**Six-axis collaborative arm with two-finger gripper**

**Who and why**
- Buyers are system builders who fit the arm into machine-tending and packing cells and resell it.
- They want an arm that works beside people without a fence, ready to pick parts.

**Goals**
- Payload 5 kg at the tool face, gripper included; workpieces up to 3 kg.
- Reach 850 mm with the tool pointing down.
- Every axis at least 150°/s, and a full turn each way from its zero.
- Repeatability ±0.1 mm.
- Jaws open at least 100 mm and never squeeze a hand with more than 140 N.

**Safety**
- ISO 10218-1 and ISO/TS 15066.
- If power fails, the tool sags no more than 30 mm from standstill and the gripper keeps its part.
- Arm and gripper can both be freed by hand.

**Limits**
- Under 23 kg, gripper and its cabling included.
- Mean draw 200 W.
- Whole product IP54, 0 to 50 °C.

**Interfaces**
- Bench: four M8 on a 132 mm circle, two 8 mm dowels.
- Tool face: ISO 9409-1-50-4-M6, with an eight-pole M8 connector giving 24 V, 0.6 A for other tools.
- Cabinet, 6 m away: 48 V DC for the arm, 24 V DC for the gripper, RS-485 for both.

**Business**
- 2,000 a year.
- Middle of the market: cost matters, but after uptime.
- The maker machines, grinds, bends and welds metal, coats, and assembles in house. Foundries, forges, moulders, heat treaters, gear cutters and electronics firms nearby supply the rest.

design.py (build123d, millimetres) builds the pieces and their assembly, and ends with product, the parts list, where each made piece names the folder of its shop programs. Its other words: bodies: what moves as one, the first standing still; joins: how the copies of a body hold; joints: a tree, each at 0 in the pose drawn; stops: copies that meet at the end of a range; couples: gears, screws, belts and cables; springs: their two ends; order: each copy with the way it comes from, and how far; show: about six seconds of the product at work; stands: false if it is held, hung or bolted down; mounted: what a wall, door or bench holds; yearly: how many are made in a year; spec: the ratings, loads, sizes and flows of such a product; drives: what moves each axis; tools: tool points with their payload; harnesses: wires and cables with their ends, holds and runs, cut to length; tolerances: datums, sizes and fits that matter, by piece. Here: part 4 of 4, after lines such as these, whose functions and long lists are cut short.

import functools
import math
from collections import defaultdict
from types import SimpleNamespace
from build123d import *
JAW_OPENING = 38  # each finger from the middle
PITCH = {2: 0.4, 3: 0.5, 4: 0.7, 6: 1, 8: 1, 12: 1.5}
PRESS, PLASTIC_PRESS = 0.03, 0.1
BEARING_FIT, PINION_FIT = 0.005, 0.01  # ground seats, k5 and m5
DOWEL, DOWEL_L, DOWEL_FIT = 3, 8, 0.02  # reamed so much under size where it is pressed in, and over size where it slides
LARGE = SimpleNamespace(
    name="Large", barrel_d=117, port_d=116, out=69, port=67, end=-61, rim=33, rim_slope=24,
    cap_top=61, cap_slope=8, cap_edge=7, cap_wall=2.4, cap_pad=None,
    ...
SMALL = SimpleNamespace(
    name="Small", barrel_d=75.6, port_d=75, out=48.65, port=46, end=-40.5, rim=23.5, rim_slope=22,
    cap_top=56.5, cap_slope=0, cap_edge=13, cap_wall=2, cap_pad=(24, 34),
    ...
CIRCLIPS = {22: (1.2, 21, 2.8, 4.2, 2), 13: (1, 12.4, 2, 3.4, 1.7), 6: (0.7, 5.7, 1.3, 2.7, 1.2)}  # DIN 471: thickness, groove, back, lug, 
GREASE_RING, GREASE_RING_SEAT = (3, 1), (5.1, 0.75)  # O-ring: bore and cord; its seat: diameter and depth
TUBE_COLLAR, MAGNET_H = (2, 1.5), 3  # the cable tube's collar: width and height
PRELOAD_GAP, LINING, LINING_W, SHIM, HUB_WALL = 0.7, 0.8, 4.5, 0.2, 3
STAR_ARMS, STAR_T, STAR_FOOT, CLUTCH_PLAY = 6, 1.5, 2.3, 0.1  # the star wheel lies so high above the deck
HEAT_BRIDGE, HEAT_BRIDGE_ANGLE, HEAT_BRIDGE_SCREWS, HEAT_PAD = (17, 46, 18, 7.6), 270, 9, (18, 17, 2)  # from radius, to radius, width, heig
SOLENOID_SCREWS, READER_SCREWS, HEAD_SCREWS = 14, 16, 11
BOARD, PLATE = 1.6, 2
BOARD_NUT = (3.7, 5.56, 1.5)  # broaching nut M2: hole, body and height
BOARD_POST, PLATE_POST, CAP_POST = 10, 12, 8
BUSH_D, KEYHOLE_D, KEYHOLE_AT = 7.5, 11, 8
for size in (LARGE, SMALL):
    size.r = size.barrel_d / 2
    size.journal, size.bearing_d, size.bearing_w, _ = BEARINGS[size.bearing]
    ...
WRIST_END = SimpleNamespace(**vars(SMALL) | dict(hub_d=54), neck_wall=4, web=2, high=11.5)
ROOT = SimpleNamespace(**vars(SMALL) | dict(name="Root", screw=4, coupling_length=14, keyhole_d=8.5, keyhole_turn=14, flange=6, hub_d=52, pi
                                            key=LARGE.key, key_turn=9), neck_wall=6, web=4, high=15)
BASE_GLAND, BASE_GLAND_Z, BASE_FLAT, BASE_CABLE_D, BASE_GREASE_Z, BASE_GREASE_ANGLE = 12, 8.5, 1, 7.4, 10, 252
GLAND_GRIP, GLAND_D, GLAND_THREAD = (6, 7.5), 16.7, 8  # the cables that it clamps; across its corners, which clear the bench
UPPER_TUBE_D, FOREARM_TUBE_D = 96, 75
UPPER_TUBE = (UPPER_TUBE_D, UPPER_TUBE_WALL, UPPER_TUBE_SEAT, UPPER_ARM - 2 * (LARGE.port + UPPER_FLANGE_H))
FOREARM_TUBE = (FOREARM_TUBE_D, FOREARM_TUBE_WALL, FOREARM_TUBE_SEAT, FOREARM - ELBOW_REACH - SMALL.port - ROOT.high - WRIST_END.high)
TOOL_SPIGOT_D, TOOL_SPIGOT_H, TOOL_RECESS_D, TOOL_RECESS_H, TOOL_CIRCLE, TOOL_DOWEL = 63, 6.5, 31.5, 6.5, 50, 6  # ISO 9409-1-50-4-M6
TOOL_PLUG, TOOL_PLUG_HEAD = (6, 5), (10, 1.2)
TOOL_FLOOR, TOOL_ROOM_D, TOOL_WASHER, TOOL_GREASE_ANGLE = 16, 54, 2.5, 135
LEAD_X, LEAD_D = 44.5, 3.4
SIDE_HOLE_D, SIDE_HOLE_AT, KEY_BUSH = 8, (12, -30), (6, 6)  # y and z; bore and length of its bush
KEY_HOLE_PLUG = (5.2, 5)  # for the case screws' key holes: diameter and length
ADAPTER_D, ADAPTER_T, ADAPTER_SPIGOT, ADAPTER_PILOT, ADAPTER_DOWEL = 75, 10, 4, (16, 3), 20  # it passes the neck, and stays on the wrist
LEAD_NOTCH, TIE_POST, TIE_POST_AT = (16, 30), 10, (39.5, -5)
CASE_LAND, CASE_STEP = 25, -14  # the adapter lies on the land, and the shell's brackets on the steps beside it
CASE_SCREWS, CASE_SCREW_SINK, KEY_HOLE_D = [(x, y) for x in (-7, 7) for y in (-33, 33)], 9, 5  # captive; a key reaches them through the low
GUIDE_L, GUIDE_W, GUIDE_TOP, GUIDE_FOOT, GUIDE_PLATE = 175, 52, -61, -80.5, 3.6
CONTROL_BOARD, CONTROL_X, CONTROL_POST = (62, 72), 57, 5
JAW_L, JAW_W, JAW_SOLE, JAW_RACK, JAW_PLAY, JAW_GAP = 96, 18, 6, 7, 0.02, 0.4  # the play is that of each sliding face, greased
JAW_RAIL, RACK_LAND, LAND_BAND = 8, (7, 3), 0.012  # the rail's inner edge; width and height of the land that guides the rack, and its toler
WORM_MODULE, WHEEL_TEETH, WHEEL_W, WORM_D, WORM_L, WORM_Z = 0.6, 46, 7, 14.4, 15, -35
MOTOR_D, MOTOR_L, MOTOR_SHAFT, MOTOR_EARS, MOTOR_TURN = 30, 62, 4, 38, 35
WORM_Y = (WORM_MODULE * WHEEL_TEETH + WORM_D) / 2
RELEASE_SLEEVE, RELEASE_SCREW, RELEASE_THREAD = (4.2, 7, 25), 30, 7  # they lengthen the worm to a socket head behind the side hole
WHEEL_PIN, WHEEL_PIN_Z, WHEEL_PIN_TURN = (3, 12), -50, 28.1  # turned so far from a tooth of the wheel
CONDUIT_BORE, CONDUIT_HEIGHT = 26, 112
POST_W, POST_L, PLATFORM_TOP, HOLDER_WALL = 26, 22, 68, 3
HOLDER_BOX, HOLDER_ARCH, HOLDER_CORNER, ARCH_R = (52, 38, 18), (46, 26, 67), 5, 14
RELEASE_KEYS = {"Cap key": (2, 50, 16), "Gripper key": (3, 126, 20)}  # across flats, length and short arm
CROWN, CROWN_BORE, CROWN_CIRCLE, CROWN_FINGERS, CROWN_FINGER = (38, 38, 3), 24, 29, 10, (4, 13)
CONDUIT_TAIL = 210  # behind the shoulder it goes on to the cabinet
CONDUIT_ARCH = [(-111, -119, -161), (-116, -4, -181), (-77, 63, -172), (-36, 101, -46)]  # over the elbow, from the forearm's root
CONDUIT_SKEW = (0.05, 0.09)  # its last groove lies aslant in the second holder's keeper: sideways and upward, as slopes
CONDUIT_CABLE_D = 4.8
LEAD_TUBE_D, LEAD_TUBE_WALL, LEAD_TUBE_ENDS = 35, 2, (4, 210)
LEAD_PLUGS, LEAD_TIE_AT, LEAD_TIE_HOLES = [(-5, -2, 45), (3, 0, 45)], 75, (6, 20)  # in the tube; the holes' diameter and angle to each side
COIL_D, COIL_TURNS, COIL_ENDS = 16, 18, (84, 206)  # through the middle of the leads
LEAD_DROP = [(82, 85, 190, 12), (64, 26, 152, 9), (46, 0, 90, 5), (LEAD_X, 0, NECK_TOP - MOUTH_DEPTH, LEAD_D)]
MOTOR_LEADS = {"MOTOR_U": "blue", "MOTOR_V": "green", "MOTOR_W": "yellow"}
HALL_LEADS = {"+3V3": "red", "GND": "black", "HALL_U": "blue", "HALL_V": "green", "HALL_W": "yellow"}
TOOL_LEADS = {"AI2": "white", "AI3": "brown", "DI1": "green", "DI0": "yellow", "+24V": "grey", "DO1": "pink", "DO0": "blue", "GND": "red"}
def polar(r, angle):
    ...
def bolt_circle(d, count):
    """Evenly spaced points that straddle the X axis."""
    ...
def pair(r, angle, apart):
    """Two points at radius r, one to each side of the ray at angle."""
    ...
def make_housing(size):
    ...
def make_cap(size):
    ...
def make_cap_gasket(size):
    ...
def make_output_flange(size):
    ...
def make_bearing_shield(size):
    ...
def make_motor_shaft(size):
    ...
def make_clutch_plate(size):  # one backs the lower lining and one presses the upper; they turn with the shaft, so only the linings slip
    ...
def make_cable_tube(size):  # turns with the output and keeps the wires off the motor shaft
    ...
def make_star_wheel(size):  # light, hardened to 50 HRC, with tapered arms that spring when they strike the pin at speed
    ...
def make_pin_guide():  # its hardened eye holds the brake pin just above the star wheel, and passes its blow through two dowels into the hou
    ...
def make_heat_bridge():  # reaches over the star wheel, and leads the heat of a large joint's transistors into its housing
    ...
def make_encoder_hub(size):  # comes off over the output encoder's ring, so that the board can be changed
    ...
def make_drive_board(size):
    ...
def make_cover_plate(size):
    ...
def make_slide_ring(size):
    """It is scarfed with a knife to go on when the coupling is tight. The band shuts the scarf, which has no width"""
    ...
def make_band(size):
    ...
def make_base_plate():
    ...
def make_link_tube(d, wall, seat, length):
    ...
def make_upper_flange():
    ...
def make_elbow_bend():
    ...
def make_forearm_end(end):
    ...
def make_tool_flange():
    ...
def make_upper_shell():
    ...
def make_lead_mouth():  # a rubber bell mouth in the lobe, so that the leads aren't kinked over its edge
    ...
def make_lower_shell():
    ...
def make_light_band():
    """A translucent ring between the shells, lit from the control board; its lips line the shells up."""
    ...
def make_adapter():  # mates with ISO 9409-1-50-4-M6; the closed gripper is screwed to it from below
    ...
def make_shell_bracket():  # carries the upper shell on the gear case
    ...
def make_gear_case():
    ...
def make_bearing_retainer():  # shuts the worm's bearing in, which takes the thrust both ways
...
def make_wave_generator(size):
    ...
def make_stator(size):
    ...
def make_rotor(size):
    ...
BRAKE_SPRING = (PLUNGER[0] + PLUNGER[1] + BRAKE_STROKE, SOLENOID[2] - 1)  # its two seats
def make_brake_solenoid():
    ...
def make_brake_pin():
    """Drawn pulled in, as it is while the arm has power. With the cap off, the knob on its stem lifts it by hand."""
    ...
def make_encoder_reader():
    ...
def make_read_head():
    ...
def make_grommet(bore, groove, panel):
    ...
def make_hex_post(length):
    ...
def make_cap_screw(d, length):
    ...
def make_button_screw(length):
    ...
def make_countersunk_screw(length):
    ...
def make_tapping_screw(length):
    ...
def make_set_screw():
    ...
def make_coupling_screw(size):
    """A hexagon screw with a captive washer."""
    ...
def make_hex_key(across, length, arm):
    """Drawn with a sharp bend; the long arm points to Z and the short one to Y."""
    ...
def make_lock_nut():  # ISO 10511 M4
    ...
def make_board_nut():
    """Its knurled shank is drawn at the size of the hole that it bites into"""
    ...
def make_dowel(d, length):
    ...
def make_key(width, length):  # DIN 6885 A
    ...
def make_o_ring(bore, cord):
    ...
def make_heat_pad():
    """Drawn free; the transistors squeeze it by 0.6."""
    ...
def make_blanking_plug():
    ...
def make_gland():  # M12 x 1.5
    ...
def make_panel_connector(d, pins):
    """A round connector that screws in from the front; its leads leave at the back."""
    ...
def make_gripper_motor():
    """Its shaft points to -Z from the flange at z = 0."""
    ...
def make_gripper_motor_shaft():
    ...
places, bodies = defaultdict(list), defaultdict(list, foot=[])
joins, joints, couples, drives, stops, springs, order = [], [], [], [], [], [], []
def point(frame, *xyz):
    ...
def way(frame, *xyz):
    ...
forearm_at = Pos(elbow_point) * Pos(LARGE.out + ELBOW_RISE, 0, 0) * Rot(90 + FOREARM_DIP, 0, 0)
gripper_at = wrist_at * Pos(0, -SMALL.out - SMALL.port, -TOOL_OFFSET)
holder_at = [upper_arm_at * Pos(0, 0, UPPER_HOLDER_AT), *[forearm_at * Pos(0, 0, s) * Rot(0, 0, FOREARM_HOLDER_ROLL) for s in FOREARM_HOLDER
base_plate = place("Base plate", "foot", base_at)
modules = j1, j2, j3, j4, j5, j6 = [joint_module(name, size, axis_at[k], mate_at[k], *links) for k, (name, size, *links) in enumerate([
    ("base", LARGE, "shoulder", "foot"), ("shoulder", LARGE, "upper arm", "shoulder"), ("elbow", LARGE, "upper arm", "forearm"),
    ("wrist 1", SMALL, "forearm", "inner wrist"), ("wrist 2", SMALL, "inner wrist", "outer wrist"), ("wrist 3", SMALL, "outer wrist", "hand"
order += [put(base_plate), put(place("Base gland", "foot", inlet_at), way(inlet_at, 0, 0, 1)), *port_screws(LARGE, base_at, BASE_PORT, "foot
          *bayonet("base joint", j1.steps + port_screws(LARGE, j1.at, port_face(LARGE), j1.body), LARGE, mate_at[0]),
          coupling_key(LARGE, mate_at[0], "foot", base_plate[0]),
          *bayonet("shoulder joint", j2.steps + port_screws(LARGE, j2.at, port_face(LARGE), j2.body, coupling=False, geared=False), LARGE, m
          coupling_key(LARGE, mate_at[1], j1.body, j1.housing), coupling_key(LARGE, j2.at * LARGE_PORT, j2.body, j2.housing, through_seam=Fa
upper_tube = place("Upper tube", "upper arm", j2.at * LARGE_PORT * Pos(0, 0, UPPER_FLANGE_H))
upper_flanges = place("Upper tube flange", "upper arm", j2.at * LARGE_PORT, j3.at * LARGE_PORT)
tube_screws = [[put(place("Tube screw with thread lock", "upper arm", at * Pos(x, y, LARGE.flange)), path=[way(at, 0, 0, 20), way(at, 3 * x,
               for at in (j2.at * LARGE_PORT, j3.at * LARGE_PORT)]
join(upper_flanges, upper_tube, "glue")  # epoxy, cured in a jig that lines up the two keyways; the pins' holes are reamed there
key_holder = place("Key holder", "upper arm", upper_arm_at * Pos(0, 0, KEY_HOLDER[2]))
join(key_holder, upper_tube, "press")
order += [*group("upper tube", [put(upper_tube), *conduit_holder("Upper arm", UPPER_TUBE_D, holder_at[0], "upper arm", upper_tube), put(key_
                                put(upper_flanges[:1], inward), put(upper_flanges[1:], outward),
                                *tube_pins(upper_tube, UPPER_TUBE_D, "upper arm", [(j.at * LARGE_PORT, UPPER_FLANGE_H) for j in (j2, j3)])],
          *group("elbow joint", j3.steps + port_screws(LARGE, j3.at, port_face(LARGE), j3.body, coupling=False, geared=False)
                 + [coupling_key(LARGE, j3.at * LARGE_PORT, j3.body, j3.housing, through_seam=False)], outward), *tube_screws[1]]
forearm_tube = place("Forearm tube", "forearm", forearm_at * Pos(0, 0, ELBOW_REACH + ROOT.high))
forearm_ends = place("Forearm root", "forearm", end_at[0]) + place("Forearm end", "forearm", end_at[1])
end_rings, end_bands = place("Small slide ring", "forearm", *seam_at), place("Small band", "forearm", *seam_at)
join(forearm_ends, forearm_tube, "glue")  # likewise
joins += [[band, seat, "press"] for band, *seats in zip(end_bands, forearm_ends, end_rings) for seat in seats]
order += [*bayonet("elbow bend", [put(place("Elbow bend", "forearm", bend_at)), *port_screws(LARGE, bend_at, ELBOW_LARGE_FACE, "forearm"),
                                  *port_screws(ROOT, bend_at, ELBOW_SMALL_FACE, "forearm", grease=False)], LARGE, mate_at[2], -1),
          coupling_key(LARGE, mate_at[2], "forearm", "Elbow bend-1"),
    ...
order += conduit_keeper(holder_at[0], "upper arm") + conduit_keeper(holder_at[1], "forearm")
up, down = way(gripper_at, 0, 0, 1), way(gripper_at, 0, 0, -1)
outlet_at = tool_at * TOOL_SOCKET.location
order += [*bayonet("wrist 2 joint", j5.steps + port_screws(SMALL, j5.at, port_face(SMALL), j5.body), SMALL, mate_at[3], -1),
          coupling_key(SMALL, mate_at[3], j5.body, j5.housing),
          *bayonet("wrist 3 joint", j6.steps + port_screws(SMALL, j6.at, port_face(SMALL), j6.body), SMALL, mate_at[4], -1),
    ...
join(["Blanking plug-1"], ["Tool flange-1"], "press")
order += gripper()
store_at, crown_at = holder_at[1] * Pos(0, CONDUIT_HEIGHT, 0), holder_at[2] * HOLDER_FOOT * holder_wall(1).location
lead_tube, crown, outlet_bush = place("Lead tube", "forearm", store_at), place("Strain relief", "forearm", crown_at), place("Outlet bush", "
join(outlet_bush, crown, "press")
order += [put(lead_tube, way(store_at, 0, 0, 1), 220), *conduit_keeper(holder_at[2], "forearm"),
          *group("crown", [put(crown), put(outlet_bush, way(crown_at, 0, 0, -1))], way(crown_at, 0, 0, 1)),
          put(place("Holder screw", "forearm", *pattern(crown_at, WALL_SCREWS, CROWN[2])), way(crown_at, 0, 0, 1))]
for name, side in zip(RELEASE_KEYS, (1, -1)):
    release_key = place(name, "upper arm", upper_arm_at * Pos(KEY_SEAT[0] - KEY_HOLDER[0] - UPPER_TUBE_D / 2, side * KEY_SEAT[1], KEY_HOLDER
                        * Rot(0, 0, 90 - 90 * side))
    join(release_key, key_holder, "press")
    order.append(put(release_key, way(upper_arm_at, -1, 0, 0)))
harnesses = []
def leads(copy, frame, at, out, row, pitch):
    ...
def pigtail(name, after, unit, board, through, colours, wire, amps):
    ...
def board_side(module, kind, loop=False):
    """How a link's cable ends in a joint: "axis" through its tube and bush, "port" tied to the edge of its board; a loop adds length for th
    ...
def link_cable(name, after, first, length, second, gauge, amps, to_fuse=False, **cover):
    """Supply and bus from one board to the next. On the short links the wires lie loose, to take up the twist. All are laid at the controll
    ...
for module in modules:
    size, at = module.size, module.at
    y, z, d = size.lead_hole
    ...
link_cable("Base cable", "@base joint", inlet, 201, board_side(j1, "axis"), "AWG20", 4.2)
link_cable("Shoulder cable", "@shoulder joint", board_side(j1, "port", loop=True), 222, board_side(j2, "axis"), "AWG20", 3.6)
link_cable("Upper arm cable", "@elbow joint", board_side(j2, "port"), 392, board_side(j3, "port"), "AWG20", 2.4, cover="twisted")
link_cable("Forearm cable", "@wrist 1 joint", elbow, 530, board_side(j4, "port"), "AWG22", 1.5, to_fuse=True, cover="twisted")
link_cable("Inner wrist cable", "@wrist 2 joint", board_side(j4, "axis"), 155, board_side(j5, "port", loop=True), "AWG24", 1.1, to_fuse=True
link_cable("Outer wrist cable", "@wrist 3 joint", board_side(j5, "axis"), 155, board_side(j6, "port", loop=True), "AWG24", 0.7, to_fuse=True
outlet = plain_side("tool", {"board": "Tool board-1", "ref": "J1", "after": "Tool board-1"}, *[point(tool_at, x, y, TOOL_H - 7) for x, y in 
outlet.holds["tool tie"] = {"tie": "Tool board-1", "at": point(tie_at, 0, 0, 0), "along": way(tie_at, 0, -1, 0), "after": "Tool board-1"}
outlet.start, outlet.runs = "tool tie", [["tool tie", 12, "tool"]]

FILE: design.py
link_cable("Tool cable", "@tool flange", board_side(j6, "axis"), 160, outlet, "AWG24", 0.4, to_fuse=True)
pigtail("Tool connector leads", "Tool board-1", leads("Tool connector-1", outlet_at, (0, 0, -6), (0, 0, -1), (-1, 0, 0), 0.8),
        {"board": "Tool board-1", "ref": "J2", "fitted_in_place": True}, [12], TOOL_LEADS, "AWG28 PTFE", 0.6)

for name, x, ref, length, colours, wire, pitch, amps in (("Gripper motor leads", 79, "J3", 22, MOTOR_LEADS, "AWG24 silicone", 1.5, 1.5),
                                                        ("Gripper Hall leads", 66, "J4", 38, HALL_LEADS, "AWG30 PTFE", 0.8, 0.02)):
    pigtail(name, "Set screw with thread lock-7", leads("Gripper motor-1", gripper_at, (x, WORM_Y - MOTOR_D / 2, WORM_Z), (0, -1, 0), (1, 0, 0), pitch),
            {"board": "Gripper board-1", "ref": ref}, [length], colours, wire, amps)

# The conduit lies on the elbow's back, and follows it from folded to stretched. With the elbow bent backward it is long enough, but bends tighter than it is rated for.
GRIPPER_CABLES = {"supply": ("4x0.25 robot cable", "JST SM 4", [("+24V", "brown"), ("GND", "blue"), ("+24V", "red"), ("GND", "black")], 0.75),
                  "bus": ("4x0.14 screened robot cable", "JST SM 5", [("BUS_A", "white"), ("BUS_B", "grey"), ("BUS_A", "yellow"), ("BUS_B", "green")], 0.015)}
plug_at = [store_at * Pos(*at) for at in LEAD_PLUGS]
tail_at = holder_at[0] * Pos(0, CONDUIT_HEIGHT, -CONDUIT_TAIL)


def inline_plug(name, at, side, mates, **more):
    return {"by": GRIPPER_CABLES[name][1], "body": "forearm", "at": point(at, 0, 0, 0), "out": way(at, 0, 0, side), "row": way(at, 0, 1, 0), "mates": mates, **more}


harnesses.append({
    "name": "Conduit", "after": "@wrist 1 joint",
    "ends": {"cabinet": {"by": "open", "body": "upper arm", "at": point(tail_at, 0, 0, 0), "out": way(tail_at, 0, 0, 1)},
             **{name: inline_plug(name, at, -1, f"Gripper {name} lead.plug") for name, at in zip(GRIPPER_CABLES, plug_at)}},
    "holds": {f"holder {k}": {"by": f"Conduit holder-{k}", "at": point(at, 0, CONDUIT_HEIGHT, HOLDER_WALL - HOLDER_ARCH[1] / 2), "along": way(at, *skew, 1)}
              for k, (at, skew) in enumerate(zip(holder_at, ((0, 0), CONDUIT_SKEW)), 1)},
    "runs": [{"via": ["cabinet", 200.5, "holder 1", 583, *[point(forearm_at, *at) for at in CONDUIT_ARCH], "holder 2"], "cover": f"conduit {CONDUIT_BORE}"},
             *[["holder 2", 44, name] for name in GRIPPER_CABLES]],
    "cables": [{"kind": kind, "d": CONDUIT_CABLE_D, "from": "cabinet", "to": name,
                "cores": [[net, str(len(cores) * k + pin), str(pin), colour, amps] for pin, (net, colour) in enumerate(cores, 1)]}
               for k, (name, (kind, _, cores, amps)) in enumerate(GRIPPER_CABLES.items())]})

# Each of the gripper's leads is a star quad of fine-stranded wires, two to a pole, loose in a polyurethane sleeve. The two sleeves are wound side by side
# and heat-set to one recoiling helix, which lies in the lead tube with its rear end tied
# As the wrist winds the leads round itself it draws the helix out through the crown, and the helix takes the slack in again.
# A full turn of one wrist axis draws some 300 mm; wrists 2 and 3 at their ends together draw about 480 of the 750 that it holds.
COIL_STEPS = 6 * COIL_TURNS
for k, (name, at, side) in enumerate(zip(GRIPPER_CABLES, plug_at, (-1, 1)), 1):
    *_, cores, amps = GRIPPER_CABLES[name]
    aside, (rear, front) = side * LEAD_D / 2, COIL_ENDS
    coil = [point(store_at, *polar(COIL_D / 2, 90 * (side - 1) + 360 * COIL_TURNS * step / COIL_STEPS), rear + (front - rear) * step / COIL_STEPS)
            for step in range(COIL_STEPS + 1)]
    drop = [point(crown_at, aside, 0, z) for z in (0, CROWN[2] + CROWN_FINGER[1])] + [point(gripper_at, x + side * apart / 2, y, z) for x, y, z, apart in LEAD_DROP]
    harnesses.append({
        "name": f"Gripper {name} lead", "after": "@gripper head",
        "ends": {"plug": inline_plug(name, at, 1, f"Conduit.{name}", after="@gripper"), "board": {"board": "Gripper board-1", "ref": f"J{k}", "fitted_in_place": True}},
        "holds": {"tube": {"tie": lead_tube[0], "at": point(store_at, aside, LEAD_TUBE_WALL + 2 - LEAD_TUBE_D / 2, LEAD_TIE_AT), "along": way(store_at, 0, 0, 1),
                           "after": lead_tube[0]},
                  "post": {"tie": "Tie post-1", "at": point(gripper_at * Pos(*TIE_POST_AT), 5, aside, CASE_STEP - 3), "along": up}},
        "runs": [{"via": ["plug", 24, "tube", 1235, *coil, *drop, "post"], "cover": "sleeve"}, ["post", 30, "board"]],
        "wires": [[net, f"plug.{pin}", f"board.{pin}", f"AWG26 silicone {colour}", amps] for pin, (net, colour) in enumerate(cores, 1)]})


def copies(piece, shape):
    return [at * shape for at in places[piece]]


if __name__ == "__main__":
    assembly = Compound(children=[
        *copies("Base plate", make_base_plate()),  # Base plate
        *copies("Large housing", make_housing(LARGE)),  # Large housing
        *copies("Large cap", make_cap(LARGE)),  # Large cap
        *copies("Large cap gasket", make_cap_gasket(LARGE)),  # Large cap gasket
        *copies("Large output flange", make_output_flange(LARGE)),  # Large output flange
        *copies("Large bearing shield", make_bearing_shield(LARGE)),  # Large bearing shield
        *copies("Large motor shaft", make_motor_shaft(LARGE)),  # Large motor shaft
        *copies("Large cable tube", make_cable_tube(LARGE)),  # Large cable tube
        *copies("Large star wheel", make_star_wheel(LARGE)),  # Large star wheel
        *copies("Large clutch plate", make_clutch_plate(LARGE)),  # Large clutch plate
        *copies("Large encoder hub", make_encoder_hub(LARGE)),  # Large encoder hub
        *copies("Large drive board", make_drive_board(LARGE)),  # Large drive board
        *copies("Large cover plate", make_cover_plate(LARGE)),  # Large cover plate
        *copies("Large slide ring", make_slide_ring(LARGE)),  # Large slide ring
        *copies("Large band", make_band(LARGE)),  # Large band
        *copies("Large stator", make_stator(LARGE)),  # Large stator
        *copies("Large rotor", make_rotor(LARGE)),  # Large rotor
        *copies("Large flexspline", make_flexspline(LARGE)),  # Large flexspline
        *copies("Large circular spline", make_circular_spline(LARGE)),  # Large circular spline
        *copies("Large wave generator", make_wave_generator(LARGE)),  # Large wave generator
        *copies("Large bearing inner ring", make_inner_ring(LARGE.bearing)),  # Large bearing inner ring
        *copies("Large bearing outer ring", make_outer_ring(LARGE.bearing)),  # Large bearing outer ring
        *copies("Large bearing wave washer", make_ring(LARGE.seal_d + 0.4, LARGE.bearing_d - 0.3, PRELOAD_GAP)),  # Large bearing wave washer
        *copies("Large sleeve bearing", make_sleeve_bearing(*LARGE.sleeve)),  # Large sleeve bearing
        *copies("Large motor seal", make_lip_seal(LARGE.motor_track, LARGE.seal_d, LARGE.seal_w)),  # Large motor seal
        *copies("Large output seal", make_lip_seal(LARGE.output_track, LARGE.output_seal_d, LARGE.seal_w)),  # Large output seal
        *copies("Large friction washer", make_ring(LARGE.clutch_seat + CLUTCH_PLAY, LARGE.lining_d, LINING)),  # Large friction washer
        *copies("Large clutch disc spring", make_disc_spring(LARGE)),  # Large clutch disc spring
        *copies("Large clutch shim", make_ring(LARGE.clutch_seat + 0.05, LARGE.shim_d, SHIM)),  # Large clutch shim
        *copies("Large circlip", make_circlip(LARGE.clutch_seat)),  # Large circlip
        *copies("Large code disc", make_ring(LARGE.clutch_seat + 4.05, LARGE.disc_d, 0.6)),  # Large code disc
        *copies("Large output encoder ring", make_ring(LARGE.magnet_seat, LARGE.ring_d, MAGNET_H)),  # Large output encoder ring
        *copies("Large wire bush", make_grommet(LARGE.bush_bore, BUSH_D, PLATE)),  # Large wire bush
        *copies("Large gear screw", make_cap_screw(LARGE.screw, LARGE.gear_length)),  # Large gear screw
        *copies("Large output screw", make_cap_screw(LARGE.screw, LARGE.output_length)),  # Large output screw
        *copies("Large coupling screw", make_coupling_screw(LARGE)),  # Large coupling screw
        *copies("Large coupling key", make_key(*LARGE.key)),  # Large coupling key
        *copies("Small housing", make_housing(SMALL)),  # Small housing
        *copies("Small cap", make_cap(SMALL)),  # Small cap
        *copies("Small cap gasket", make_cap_gasket(SMALL)),  # Small cap gasket
        *copies("Small output flange", make_output_flange(SMALL)),  # Small output flange
        *copies("Small bearing shield", make_bearing_shield(SMALL)),  # Small bearing shield
        *copies("Small motor shaft", make_motor_shaft(SMALL)),  # Small motor shaft
        *copies("Small cable tube", make_cable_tube(SMALL)),  # Small cable tube
        *copies("Small star wheel", make_star_wheel(SMALL)),  # Small star wheel
        *copies("Small clutch plate", make_clutch_plate(SMALL)),  # Small clutch plate
        *copies("Small encoder hub", make_encoder_hub(SMALL)),  # Small encoder hub
        *copies("Small drive board", make_drive_board(SMALL)),  # Small drive board
        *copies("Small cover plate", make_cover_plate(SMALL)),  # Small cover plate
        *copies("Small slide ring", make_slide_ring(SMALL)),  # Small slide ring
        *copies("Small band", make_band(SMALL)),  # Small band
        *copies("Small stator", make_stator(SMALL)),  # Small stator
        *copies("Small rotor", make_rotor(SMALL)),  # Small rotor
        *copies("Small flexspline", make_flexspline(SMALL)),  # Small flexspline
        *copies("Small circular spline", make_circular_spline(SMALL)),  # Small circular spline
        *copies("Small wave generator", make_wave_generator(SMALL)),  # Small wave generator
        *copies("Small bearing inner ring", make_inner_ring(SMALL.bearing)),  # Small bearing inner ring
        *copies("Small bearing outer ring", make_outer_ring(SMALL.bearing)),  # Small bearing outer ring
        *copies("Small bearing wave washer", make_ring(SMALL.seal_d + 0.4, SMALL.bearing_d - 0.3, PRELOAD_GAP)),  # Small bearing wave washer
        *copies("Small sleeve bearing", make_sleeve_bearing(*SMALL.sleeve)),  # Small sleeve bearing
        *copies("Small motor seal", make_lip_seal(SMALL.motor_track, SMALL.seal_d, SMALL.seal_w)),  # Small motor seal
        *copies("Small output seal", make_lip_seal(SMALL.output_track, SMALL.output_seal_d, SMALL.seal_w)),  # Small output seal
        *copies("Small friction washer", make_ring(SMALL.clutch_seat + CLUTCH_PLAY, SMALL.lining_d, LINING)),  # Small friction washer
        *copies("Small clutch disc spring", make_disc_spring(SMALL)),  # Small clutch disc spring
        *copies("Small clutch shim", make_ring(SMALL.clutch_seat + 0.05, SMALL.shim_d, SHIM)),  # Small clutch shim
        *copies("Small circlip", make_circlip(SMALL.clutch_seat)),  # Small circlip
        *copies("Small code disc", make_ring(SMALL.clutch_seat + 4.05, SMALL.disc_d, 0.6)),  # Small code disc
        *copies("Small output encoder ring", make_ring(SMALL.magnet_seat, SMALL.ring_d, MAGNET_H)),  # Small output encoder ring
        *copies("Small wire bush", make_grommet(SMALL.bush_bore, BUSH_D, PLATE)),  # Small wire bush
        *copies("Small gear screw", make_cap_screw(SMALL.screw, SMALL.gear_length)),  # Small gear screw
        *copies("Small output screw", make_cap_screw(SMALL.screw, SMALL.output_length)),  # Small output screw
        *copies("Small coupling screw", make_coupling_screw(SMALL)),  # Small coupling screw
        *copies("Small coupling key", make_key(*SMALL.key)),  # Small coupling key
        *copies("Brake solenoid", make_brake_solenoid()),  # Brake solenoid
        *copies("Brake pin", make_brake_pin()),  # Brake pin
        *copies("Brake spring", make_ring(3.6, 4.2, BRAKE_SPRING[1] - BRAKE_SPRING[0])),  # Brake spring
        *copies("Motor encoder reader", make_encoder_reader()),  # Motor encoder reader
        *copies("Output encoder head", make_read_head()),  # Output encoder head
        *copies("Board post", make_hex_post(BOARD_POST)),  # Board post
        *copies("Plate post", make_hex_post(PLATE_POST)),  # Plate post
        *copies("Cap post", make_hex_post(CAP_POST)),  # Cap post
        *copies("Fine screw", make_cap_screw(2, 5)),  # Fine screw
        *copies("Reader screw", make_cap_screw(2, 14)),  # Reader screw
        *copies("Reader nut", make_board_nut()),  # Reader nut
        *copies("Button screw", make_button_screw(6)),  # Button screw
        *copies("Grease screw", make_cap_screw(3, 4)),  # Grease screw
        *copies("Grease O-ring", make_o_ring(*GREASE_RING)),  # Grease O-ring
        *copies("Brake pin guide", make_pin_guide()),  # Brake pin guide
        *copies("Heat bridge", make_heat_bridge()),  # Heat bridge
        *copies("Thermal pad", make_heat_pad()),  # Thermal pad
        *copies("Deck screw with thread lock", make_countersunk_screw(16)),  # Deck screw with thread lock
        *copies("Dowel", make_dowel(DOWEL, DOWEL_L)),  # Dowel
        *copies("Base gland", make_gland()),  # Base gland
        *copies("Upper tube", make_link_tube(*UPPER_TUBE)),  # Upper tube
        *copies("Upper tube flange", make_upper_flange()),  # Upper tube flange
        *copies("Tube screw with thread lock", make_cap_screw(4, 10)),  # Tube screw with thread lock
        *copies("Elbow bend", make_elbow_bend()),  # Elbow bend
        *copies("Forearm tube", make_link_tube(*FOREARM_TUBE)),  # Forearm tube
        *copies("Forearm root", make_forearm_end(ROOT)),  # Forearm root
        *copies("Root coupling screw", make_coupling_screw(ROOT)),  # Root coupling screw
        *copies("Forearm end", make_forearm_end(WRIST_END)),  # Forearm end
        *copies("Blanking plug", make_blanking_plug()),  # Blanking plug
        *copies("Tool flange", make_tool_flange()),  # Tool flange
        *copies("Tool connector", make_panel_connector(8, 8)),  # Tool connector
        *copies("Tool board", make_tool_board()),  # Tool board
        *copies("Tool board washer", make_ring(3.2, 7, TOOL_WASHER)),  # Tool board washer
        *copies("Tool board screw", make_button_screw(8)),  # Tool board screw
        *copies("Upper arm liner", make_liner(UPPER_TUBE_D)),  # Upper arm liner
        *copies("Upper arm strap", make_strap(UPPER_TUBE_D)),  # Upper arm strap
        *copies("Forearm liner", make_liner(FOREARM_TUBE_D)),  # Forearm liner
        *copies("Forearm strap", make_strap(FOREARM_TUBE_D)),  # Forearm strap
        *copies("Conduit holder", make_conduit_holder()),  # Conduit holder
        *copies("Strain relief", make_strain_relief()),  # Strain relief
        *copies("Outlet bush", make_outlet_bush()),  # Outlet bush
        *copies("Lead tube", make_lead_tube()),  # Lead tube
        *copies("Conduit keeper", make_conduit_keeper()),  # Conduit keeper
        *copies("Holder screw", make_tapping_screw(9.5)),  # Holder screw
        *copies("Tapping screw", make_tapping_screw(13)),  # Tapping screw
        *copies("Strap screw", make_cap_screw(4, 16)),  # Strap screw
        *copies("Strap nut", make_lock_nut()),  # Strap nut
        *copies("Key holder", make_key_holder()),  # Key holder
        *copies("Cap key", make_hex_key(*RELEASE_KEYS["Cap key"])),  # Cap key
        *copies("Gripper key", make_hex_key(*RELEASE_KEYS["Gripper key"])),  # Gripper key
        *copies("Gripper adapter", make_adapter()),  # Gripper adapter
        *copies("Upper shell", make_upper_shell()),  # Upper shell
        *copies("Light band", make_light_band()),  # Light band
        *copies("Lower shell", make_lower_shell()),  # Lower shell
        *copies("Gear case", make_gear_case()),  # Gear case
        *copies("Guide body", make_guide_body()),  # Guide body
        *copies("Guide plate", make_guide_plate()),  # Guide plate
        *copies("Jaw", make_jaw()),  # Jaw
        *copies("Rack", make_rack()),  # Rack
        *copies("Gripper screw with thread lock", make_cap_screw(3, 8)),  # Gripper screw with thread lock
        *copies("Finger", make_finger()),  # Finger
        *copies("Grip pad", make_grip_pad()),  # Grip pad
        *copies("Pinion shaft", make_pinion_shaft()),  # Pinion shaft
        *copies("Worm wheel", make_worm_wheel()),  # Worm wheel
        *copies("Worm", make_worm()),  # Worm
        *copies("Gripper board", make_gripper_board()),  # Gripper board
        *copies("Gripper motor", make_gripper_motor()),  # Gripper motor
        *copies("Gripper motor shaft", make_gripper_motor_shaft()),  # Gripper motor shaft
        *copies("Pinion bearing inner ring", make_inner_ring("688")),  # Pinion bearing inner ring
        *copies("Pinion bearing outer ring", make_outer_ring("688")),  # Pinion bearing outer ring
        *copies("Worm bearing inner ring", make_inner_ring("626")),  # Worm bearing inner ring
        *copies("Worm bearing outer ring", make_outer_ring("626")),  # Worm bearing outer ring
        *copies("Bearing retainer", make_bearing_retainer()),  # Bearing retainer
        *copies("Worm circlip", make_circlip(6)),  # Worm circlip
        *copies("Wheel pin", make_dowel(*WHEEL_PIN)),  # Wheel pin
        *copies("Set screw with thread lock", make_set_screw()),  # Set screw with thread lock
        *copies("Tie post", make_hex_post(TIE_POST)),  # Tie post
        *copies("Tool dowel", make_dowel(TOOL_DOWEL, ADAPTER_DOWEL)),  # Tool dowel
        *copies("Case dowel", make_dowel(DOWEL, DOWEL_L)),  # Case dowel
        *copies("Adapter screw with thread lock", make_cap_screw(6, 10)),  # Adapter screw with thread lock
        *copies("Shell bracket", make_shell_bracket()),  # Shell bracket
        *copies("Shell screw", make_tapping_screw(13)),  # Shell screw
        *copies("Finger screw", make_cap_screw(3, 25)),  # Finger screw
        *copies("Release sleeve", make_ring(*RELEASE_SLEEVE)),  # Release sleeve
        *copies("Release screw with thread lock", make_cap_screw(4, RELEASE_SCREW)),  # Release screw with thread lock
        *copies("Guide screw", make_cap_screw(3, 20)),  # Guide screw
        *copies("Case screw", make_cap_screw(4, 50)),  # Case screw
        *copies("Plate screw with thread lock", make_button_screw(6)),  # Plate screw with thread lock
        *copies("Guide plate screw with thread lock", make_countersunk_screw(10)),  # Guide plate screw with thread lock
        *copies("Keel screw", make_countersunk_screw(12)),  # Keel screw
        *copies("Control post", make_hex_post(CONTROL_POST)),  # Control post
        *copies("Control screw", make_button_screw(5)),  # Control screw
        *copies("Lead mouth", make_lead_mouth()),  # Lead mouth
        *copies("Key hole plug", make_dowel(*KEY_HOLE_PLUG)),  # Key hole plug
        *copies("Key bush", make_ring(KEY_BUSH[0], SIDE_HOLE_D + PLASTIC_PRESS, KEY_BUSH[1])),  # Key bush
    ])


# ---- Parts list
ALUMINIUM, DIE_CAST = "aluminium 6061-T6", "aluminium A380"
GREY, BLUE, WHITE, DARK = "#a3a5a7 paint", "#b4cde2 plastic", "#f1f1f1 plastic", "#585b5b plastic"


def made(name, material, finish, **more):
    return {name: {"folder": name.lower().replace(" ", "_"), "material": material, "finish": finish, **more}}


def bought(name, what, material=None, finish=None, **more):
    return {name: {"bought": what, **({"material": material, "finish": finish or material} if material else {}), **more}}


def thread(d, z0, z1, at=(0, 0), male=False):
    return {"male": male, "d": d, "pitch": PITCH[d], "from": [*at, z0], "to": [*at, z1]}


def hex_post(name, length):
    return bought(name, f"hexagon spacer M3x{length}, male-female", "brass", "nickel", threads=[thread(3, 0, -5, male=True), thread(3, length, max(length - 5.5, 1))])


def retaining_ring(name, d):
    return bought(name, f"retaining ring DIN 471 {d}x{CIRCLIPS[d][0]}", "spring steel", "blackened steel", flexible=True)


def coupling_screw(size):
    return bought(f"{size.name} coupling screw", f"hexagon screw with captive washer and thread lock, ISO 10644 M{size.screw}x{size.coupling_length}",
                  "stainless steel 304", "stainless steel", threads=[thread(size.screw, 0, 0.8 - size.coupling_length, male=True)])


def joint_pieces(size, motor, motor_grams, gear_grams):
    kind = size.name
    gear = f"strain wave reducer SHF-{size.gear_size}-100-2SO, hollow hat type with crossed roller output bearing"
    spline_threads = [thread(size.screw, size.spline_face, size.gear_foot - 1, at) for at in bolt_circle(size.output_circle, size.output_count)]
    return {
        **made(f"{kind} housing", DIE_CAST, GREY),
        **made(f"{kind} cap", "PC-ABS", BLUE),
        **made(f"{kind} cap gasket", "foam", "#6c7073 rubber"),
        **made(f"{kind} output flange", ALUMINIUM, "aluminium"),
        **made(f"{kind} bearing shield", ALUMINIUM, "aluminium"),
        **made(f"{kind} motor shaft", "alloy steel 42CrMo4", "steel"),
        **made(f"{kind} cable tube", ALUMINIUM, "aluminium"),
        **made(f"{kind} star wheel", "spring steel", "steel"),
        **made(f"{kind} clutch plate", "steel C45", "steel"),
        **made(f"{kind} encoder hub", ALUMINIUM, "aluminium"),
        **made(f"{kind} drive board", "FR4", "green plastic"),
        **made(f"{kind} cover plate", "aluminium 5052-H32", "aluminium"),
        **made(f"{kind} slide ring", "PTFE", "#c9ccce plastic", flexible=True),
        **made(f"{kind} band", "rubber NBR", "#8d8f92 rubber"),
        **bought(f"{kind} stator", motor, "steel", "copper", grams=motor_grams[0]),
        **bought(f"{kind} rotor", motor, "steel", grams=motor_grams[1]),
        **bought(f"{kind} flexspline", gear, "steel", grams=gear_grams[0]),
        **bought(f"{kind} circular spline", gear, "steel", grams=gear_grams[1], threads=spline_threads),
        **bought(f"{kind} wave generator", gear, "steel", grams=gear_grams[2]),
        **bought(f"{kind} bearing inner ring", f"BEARING {size.bearing}"),
        **bought(f"{kind} bearing outer ring", f"BEARING {size.bearing}"),
        **bought(f"{kind} bearing wave washer", f"wave washer for a {size.bearing_d} bore, 1.6 high when free, {size.preload} N at {PRELOAD_GAP}",
                 "spring steel", "blackened steel", flexible=True),
        **bought(f"{kind} sleeve bearing", "wrapped bush ISO 3547 {}x{}x{}, PTFE-lined".format(*size.sleeve), "steel", "tin"),
        **bought(f"{kind} motor seal", f"radial lip seal {size.motor_track}x{size.seal_d}x{size.seal_w} NBR", "rubber NBR", "black rubber"),
        **bought(f"{kind} output seal", f"radial lip seal {size.output_track}x{size.output_seal_d}x{size.seal_w} NBR", "rubber NBR", "black rubber"),
        **bought(f"{kind} friction washer", f"sintered friction washer {size.clutch_seat}x{size.lining_d:g}x{LINING}, friction 0.3 dry", "sintered bronze", "bronze"),
        **bought(f"{kind} clutch disc spring", "disc spring for a {} shaft, {} thick, {} high when free".format(size.clutch_seat, *size.disc_spring),
                 "spring steel", "blackened steel", flexible=True),
        **bought(f"{kind} clutch shim", f"shim washer DIN 988 {size.clutch_seat}x{size.shim_d}x{SHIM}, chosen from 0.1 to 0.3", "steel"),
        **retaining_ring(f"{kind} circlip", size.clutch_seat),
        **bought(f"{kind} code disc", f"optical encoder code disc {size.disc_d} mm", "glass", "chrome"),
        **bought(f"{kind} output encoder ring", f"magnetic absolute encoder ring {size.magnet_seat}x{size.ring_d}", "steel", "blackened steel"),
        **bought(f"{kind} wire bush", f"grommet {size.bush_bore} for a {BUSH_D} hole", "rubber", "black rubber"),
        **bought(f"{kind} gear screw", f"ISO4762 M{size.screw}x{size.gear_length}"),
        **bought(f"{kind} output screw", f"ISO4762 M{size.screw}x{size.output_length}"),
        **bought(f"{kind} coupling key", "parallel key DIN 6885 A {0}x{0}x{1}".format(*size.key), "steel C45", "steel"),
        **coupling_screw(size)}


def motor_shaft_fits(size):
    """Their fits alone hold the sleeve bearing, and the rear bearing's inner ring when the wave generator pulls the shaft toward the output."""
    band, seats = [round(limit - BEARING_FIT, 3) for limit in size.journal_band], (size.front_bearing, size.rear_bearing)
    journals = [{"at": [(size.journal + BEARING_FIT) / 2, 0, z + size.bearing_w / 2], "size": band} for z in seats]
    sleeve = {"at": [size.sleeve[1] / 2, 0, size.sleeve_foot + size.sleeve[2] / 2], "size": "H7"}
    return {f"{size.name} motor shaft": {"general": "ISO 2768-mK", "datums": [[0, size.clutch_seat / 2, size.clutch], journals[0]["at"]], "features": [*journals, sleeve]}}


BRAKE = "pin brake solenoid 12 V 3 W with sprung, hardened locking pin and release knob"
GRIPPER_MOTOR = "brushless servo motor 30 mm, 24 V, 0.11 N m, 0.3 N m at peak, 3000 rpm, with Hall encoder"

product = {
    "name": "UR5 six-axis collaborative robot arm with two-finger gripper",
    "yearly": 2000,
    "pieces": {
        **made("Base plate", ALUMINIUM, "aluminium"),
        **joint_pieces(LARGE, "frameless servo motor 76x22, 48 V, 1.5 N m, 3000 rpm", (420, 260), (610, 560, 140)),
        **joint_pieces(SMALL, "frameless servo motor 50x10, 48 V, 0.3 N m, 3000 rpm", (100, 30), (225, 150, 35)),
        **bought("Brake solenoid", BRAKE, "steel", "zinc steel", grams=16, threads=[thread(2, 0, 4.5, at) for at in pair(0, 0, SOLENOID_SCREWS)]),
        **bought("Brake pin", BRAKE, "steel", grams=4),
        **bought("Brake spring", BRAKE, "spring steel", "steel", grams=0.1),
        **bought("Motor encoder reader", "optical encoder module, 3 channels, 3.3 V, with leads", "PBT-GF30", "#4a3f3a plastic", grams=4),
        **bought("Output encoder head", "magnetic absolute encoder read head, 3.3 V, with leads", "PBT-GF30", "black plastic", grams=2),
        **hex_post("Board post", BOARD_POST),
        **hex_post("Plate post", PLATE_POST),
        **hex_post("Cap post", CAP_POST),
        **bought("Fine screw", "ISO4762 M2x5"),
        **bought("Reader screw", "ISO4762 M2x14"),
        **bought("Reader nut", "broaching nut M2 for circuit boards, knurled", "steel", "tin", threads=[thread(2, -BOARD_NUT[2], BOARD_NUT[2])]),
        **bought("Button screw", "ISO7380 M3x6"),
        **bought("Grease screw", "ISO4762 M3x4"),
        **bought("Grease O-ring", "ORING {}x{}".format(*GREASE_RING), "rubber NBR", "black rubber"),
        **made("Brake pin guide", "sintered steel", "steel"),
        **made("Heat bridge", "aluminium 6063-T6", "aluminium"),

        **bought("Thermal pad", "thermal gap pad {}x{}x{}, 3 W/mK, 30 Shore 00, insulating, tacky on one side".format(*HEAT_PAD), "silicone", "#8fa3b5 rubber"),
        **bought("Deck screw with thread lock", "ISO10642 M3x16"),
        **bought("Dowel", f"ISO2338 {DOWEL}x{DOWEL_L}"),
        **bought("Base gland", "EMC cable gland M{}x{} for cables of {} to {} mm, {} across corners".format(BASE_GLAND, PITCH[BASE_GLAND], *GLAND_GRIP, GLAND_D),
                 "brass", "nickel", threads=[thread(BASE_GLAND, 0, -GLAND_THREAD, male=True)]),
        **made("Upper tube", ALUMINIUM, "aluminium"),
        **made("Upper tube flange", ALUMINIUM, "aluminium"),
        **bought("Tube screw with thread lock", "ISO4762 M4x10"),
        **made("Elbow bend", DIE_CAST, GREY),
        **made("Forearm tube", ALUMINIUM, "aluminium"),
        **made("Forearm root", ALUMINIUM, "aluminium"),
        **coupling_screw(ROOT),
        **made("Forearm end", ALUMINIUM, "aluminium"),
        **bought("Blanking plug", f"blanking plug for a {TOOL_PLUG[0]} hole", "LDPE", "white plastic"),
        **made("Tool flange", ALUMINIUM, "aluminium"),
        **bought("Tool connector", "M8 panel connector, 8 pins, 30 V 1.5 A, with leads", "brass", "nickel", grams=5, threads=[thread(8, 0, -6, male=True)]),
        **made("Tool board", "FR4", "green plastic"),
        **bought("Tool board washer", f"insulating washer 3.2x7x{TOOL_WASHER}", "PA6", "white plastic"),
        **bought("Tool board screw", "ISO7380 M3x8"),
        **made("Upper arm liner", "rubber EPDM", "#454747 rubber"),
        **made("Upper arm strap", "PA6", DARK),
        **made("Forearm liner", "rubber EPDM", "#454747 rubber"),
        **made("Forearm strap", "PA6", DARK),
        **made("Conduit holder", "PA6", DARK),
        **made("Strain relief", "PA6", DARK),
        **made("Outlet bush", "acetal (POM)", "black plastic"),
        **made("Lead tube", "aluminium 6063-T6", "#454747 paint"),
        **made("Conduit keeper", "acetal (POM)", DARK),
        **bought("Holder screw", "TAPPING 2.9x9.5"),
        **bought("Tapping screw", "TAPPING 2.9x13"),
        **bought("Strap screw", "ISO4762 M4x16"),
        **bought("Strap nut", "ISO10511 M4"),
        **made("Key holder", "rubber EPDM", "black rubber"),
        **bought("Cap key", "hexagon key {} mm, {}x{}".format(*RELEASE_KEYS["Cap key"]), "steel", "blackened steel"),
        **bought("Gripper key", "ball-ended hexagon key {} mm, {}x{}".format(*RELEASE_KEYS["Gripper key"]), "steel", "blackened steel"),
        **made("Gripper adapter", ALUMINIUM, "aluminium"),
        **made("Upper shell", "PC-ABS", WHITE),
        **made("Light band", "PC", "#0f86c8 plastic"),
        **made("Lower shell", "PC-ABS", WHITE),
        **made("Gear case", ALUMINIUM, "aluminium"),
        **made("Guide body", ALUMINIUM, "aluminium"),
        **made("Guide plate", "wear steel 450 HB", "blackened steel"),
        **made("Jaw", "alloy steel 42CrMo4", "steel"),
        **made("Rack", "alloy steel 42CrMo4", "steel"),
        **bought("Gripper screw with thread lock", "ISO4762 M3x8"),
        **made("Finger", ALUMINIUM, "#8e9090 paint"),
        **made("Grip pad", "rubber NBR", "#8e9090 rubber"),
        **made("Pinion shaft", "alloy steel 42CrMo4", "steel"),
        **made("Worm wheel", "phosphor bronze", "bronze"),
        **made("Worm", "alloy steel 42CrMo4", "steel"),
        **made("Gripper board", "FR4", "green plastic"),
        **bought("Gripper motor", GRIPPER_MOTOR, "steel", "black paint", grams=200),
        **bought("Gripper motor shaft", GRIPPER_MOTOR, "steel", grams=6),
        **bought("Pinion bearing inner ring", "BEARING 688"),
        **bought("Pinion bearing outer ring", "BEARING 688"),
        **bought("Worm bearing inner ring", "BEARING 626"),
        **bought("Worm bearing outer ring", "BEARING 626"),
        **made("Bearing retainer", "stainless steel 304", "stainless steel"),
        **retaining_ring("Worm circlip", 6),
        **bought("Wheel pin", "ISO2338 {}x{}".format(*WHEEL_PIN)),
        **bought("Set screw with thread lock", "ISO4026 M3x3"),
        **hex_post("Tie post", TIE_POST),
        **bought("Tool dowel", f"ISO2338 {TOOL_DOWEL}x{ADAPTER_DOWEL}"),
        **bought("Case dowel", "ISO2338 3x8"),
        **bought("Adapter screw with thread lock", "ISO4762 M6x10"),
        **made("Shell bracket", "aluminium 5052-H32", "aluminium"),
        **bought("Shell screw", "TAPPING 2.9x13"),
        **bought("Finger screw", "ISO4762 M3x25"),
        **bought("Release sleeve", "spacer sleeve {}x{}x{}".format(*RELEASE_SLEEVE), "aluminium"),
        **bought("Release screw with thread lock", f"ISO4762 M4x{RELEASE_SCREW}", "steel", "blackened steel"),
        **bought("Guide screw", "ISO4762 M3x20"),
        **bought("Case screw", "ISO4762 M4x50"),
        **bought("Plate screw with thread lock", "ISO7380 M3x6"),
        **bought("Guide plate screw with thread lock", "ISO10642 M3x10"),
        **bought("Keel screw", "ISO10642 M3x12"),
        **hex_post("Control post", CONTROL_POST),
        **bought("Control screw", "ISO7380 M3x5"),
        **made("Lead mouth", "rubber EPDM", "black rubber"),
        **bought("Key hole plug", f"rubber stopper for a {KEY_HOLE_D} hole, {KEY_HOLE_PLUG[1]} long", "rubber EPDM", "black rubber"),
        **bought("Key bush", f"plastic sleeve bush {KEY_BUSH[0]}x{SIDE_HOLE_D}x{KEY_BUSH[1]}", "PA6", "black plastic"),
    },
    "bodies": bodies,
    "joins": joins,
    "joints": joints,
    "stops": stops,
    "couples": couples,
    "springs": springs,
    "drives": drives,
    "harnesses": harnesses,
    # The racks' lands and their tracks are sliding fits, and are cut to a gauge
    "tolerances": {"Rack": {"general": "ISO 2768-mK", "datums": [[0, JAW_W - 1, 0], [0, JAW_W, JAW_RACK]],
                            "features": [{"at": [0, y, JAW_RACK + RACK_LAND[1] / 2], "place": LAND_BAND} for y in (JAW_W, JAW_W - RACK_LAND[0])]},
                   "Guide body": {"general": "ISO 2768-mK", "datums": [[0, GUIDE_W / 2 - 1, GUIDE_FOOT], [JAW_OPENING, JAW_W + JAW_PLAY, GUIDE_FOOT + JAW_SOLE / 2]],
                                  "features": [{"at": [JAW_OPENING, side * y, GUIDE_FOOT + JAW_TRACKS[1][1] - 1], "place": LAND_BAND}
                                               for side in (-1, 1) for y in (JAW_W + JAW_PLAY, JAW_TRACKS[1][0])]},
                   **motor_shaft_fits(LARGE), **motor_shaft_fits(SMALL)},
    # The rated 5 kg include the gripper, which leaves about 3 kg for the workpiece; here they are listed beside it
    "tools": [{"on": "Tool flange-1", "at": point(gripper_at, 0, 0, 0), "payload_kg": 5}],
    "order": order,
    "show": [{"move": {"shoulder": 14, "elbow": -44, "wrist 1": -27, "right jaw": 22}, "seconds": 1},
             {"move": {"right jaw": -20}, "seconds": 0.7},
             {"move": {"base": 45, "shoulder": 20, "elbow": -5, "wrist 1": -70, "wrist 2": 90, "wrist 3": 90}, "seconds": 1.2},
             {"move": {"base": 90, "shoulder": -30, "elbow": 28, "wrist 1": 1, "wrist 2": 0, "wrist 3": 180}, "seconds": 1.3},
             {"move": {"right jaw": 22}, "seconds": 0.7},
             {"move": {"base": 0, "shoulder": 0, "elbow": 0, "wrist 1": 0, "wrist 3": 0, "right jaw": 0}, "seconds": 1.6}],
    "stands": False,
    "mounted": ["Base plate-1"],
    # IP54 and 48 V are the arm's; the gripper takes 24 V and is open at its fingers' slit
    "spec": {"grams": 20600, "volts": 48, "watts": 200, "ip": 54, "celsius": [0, 50], "mates": [["Base plate-1", "PCD 132"], ["Tool flange-1", "PCD 50"]]},
}
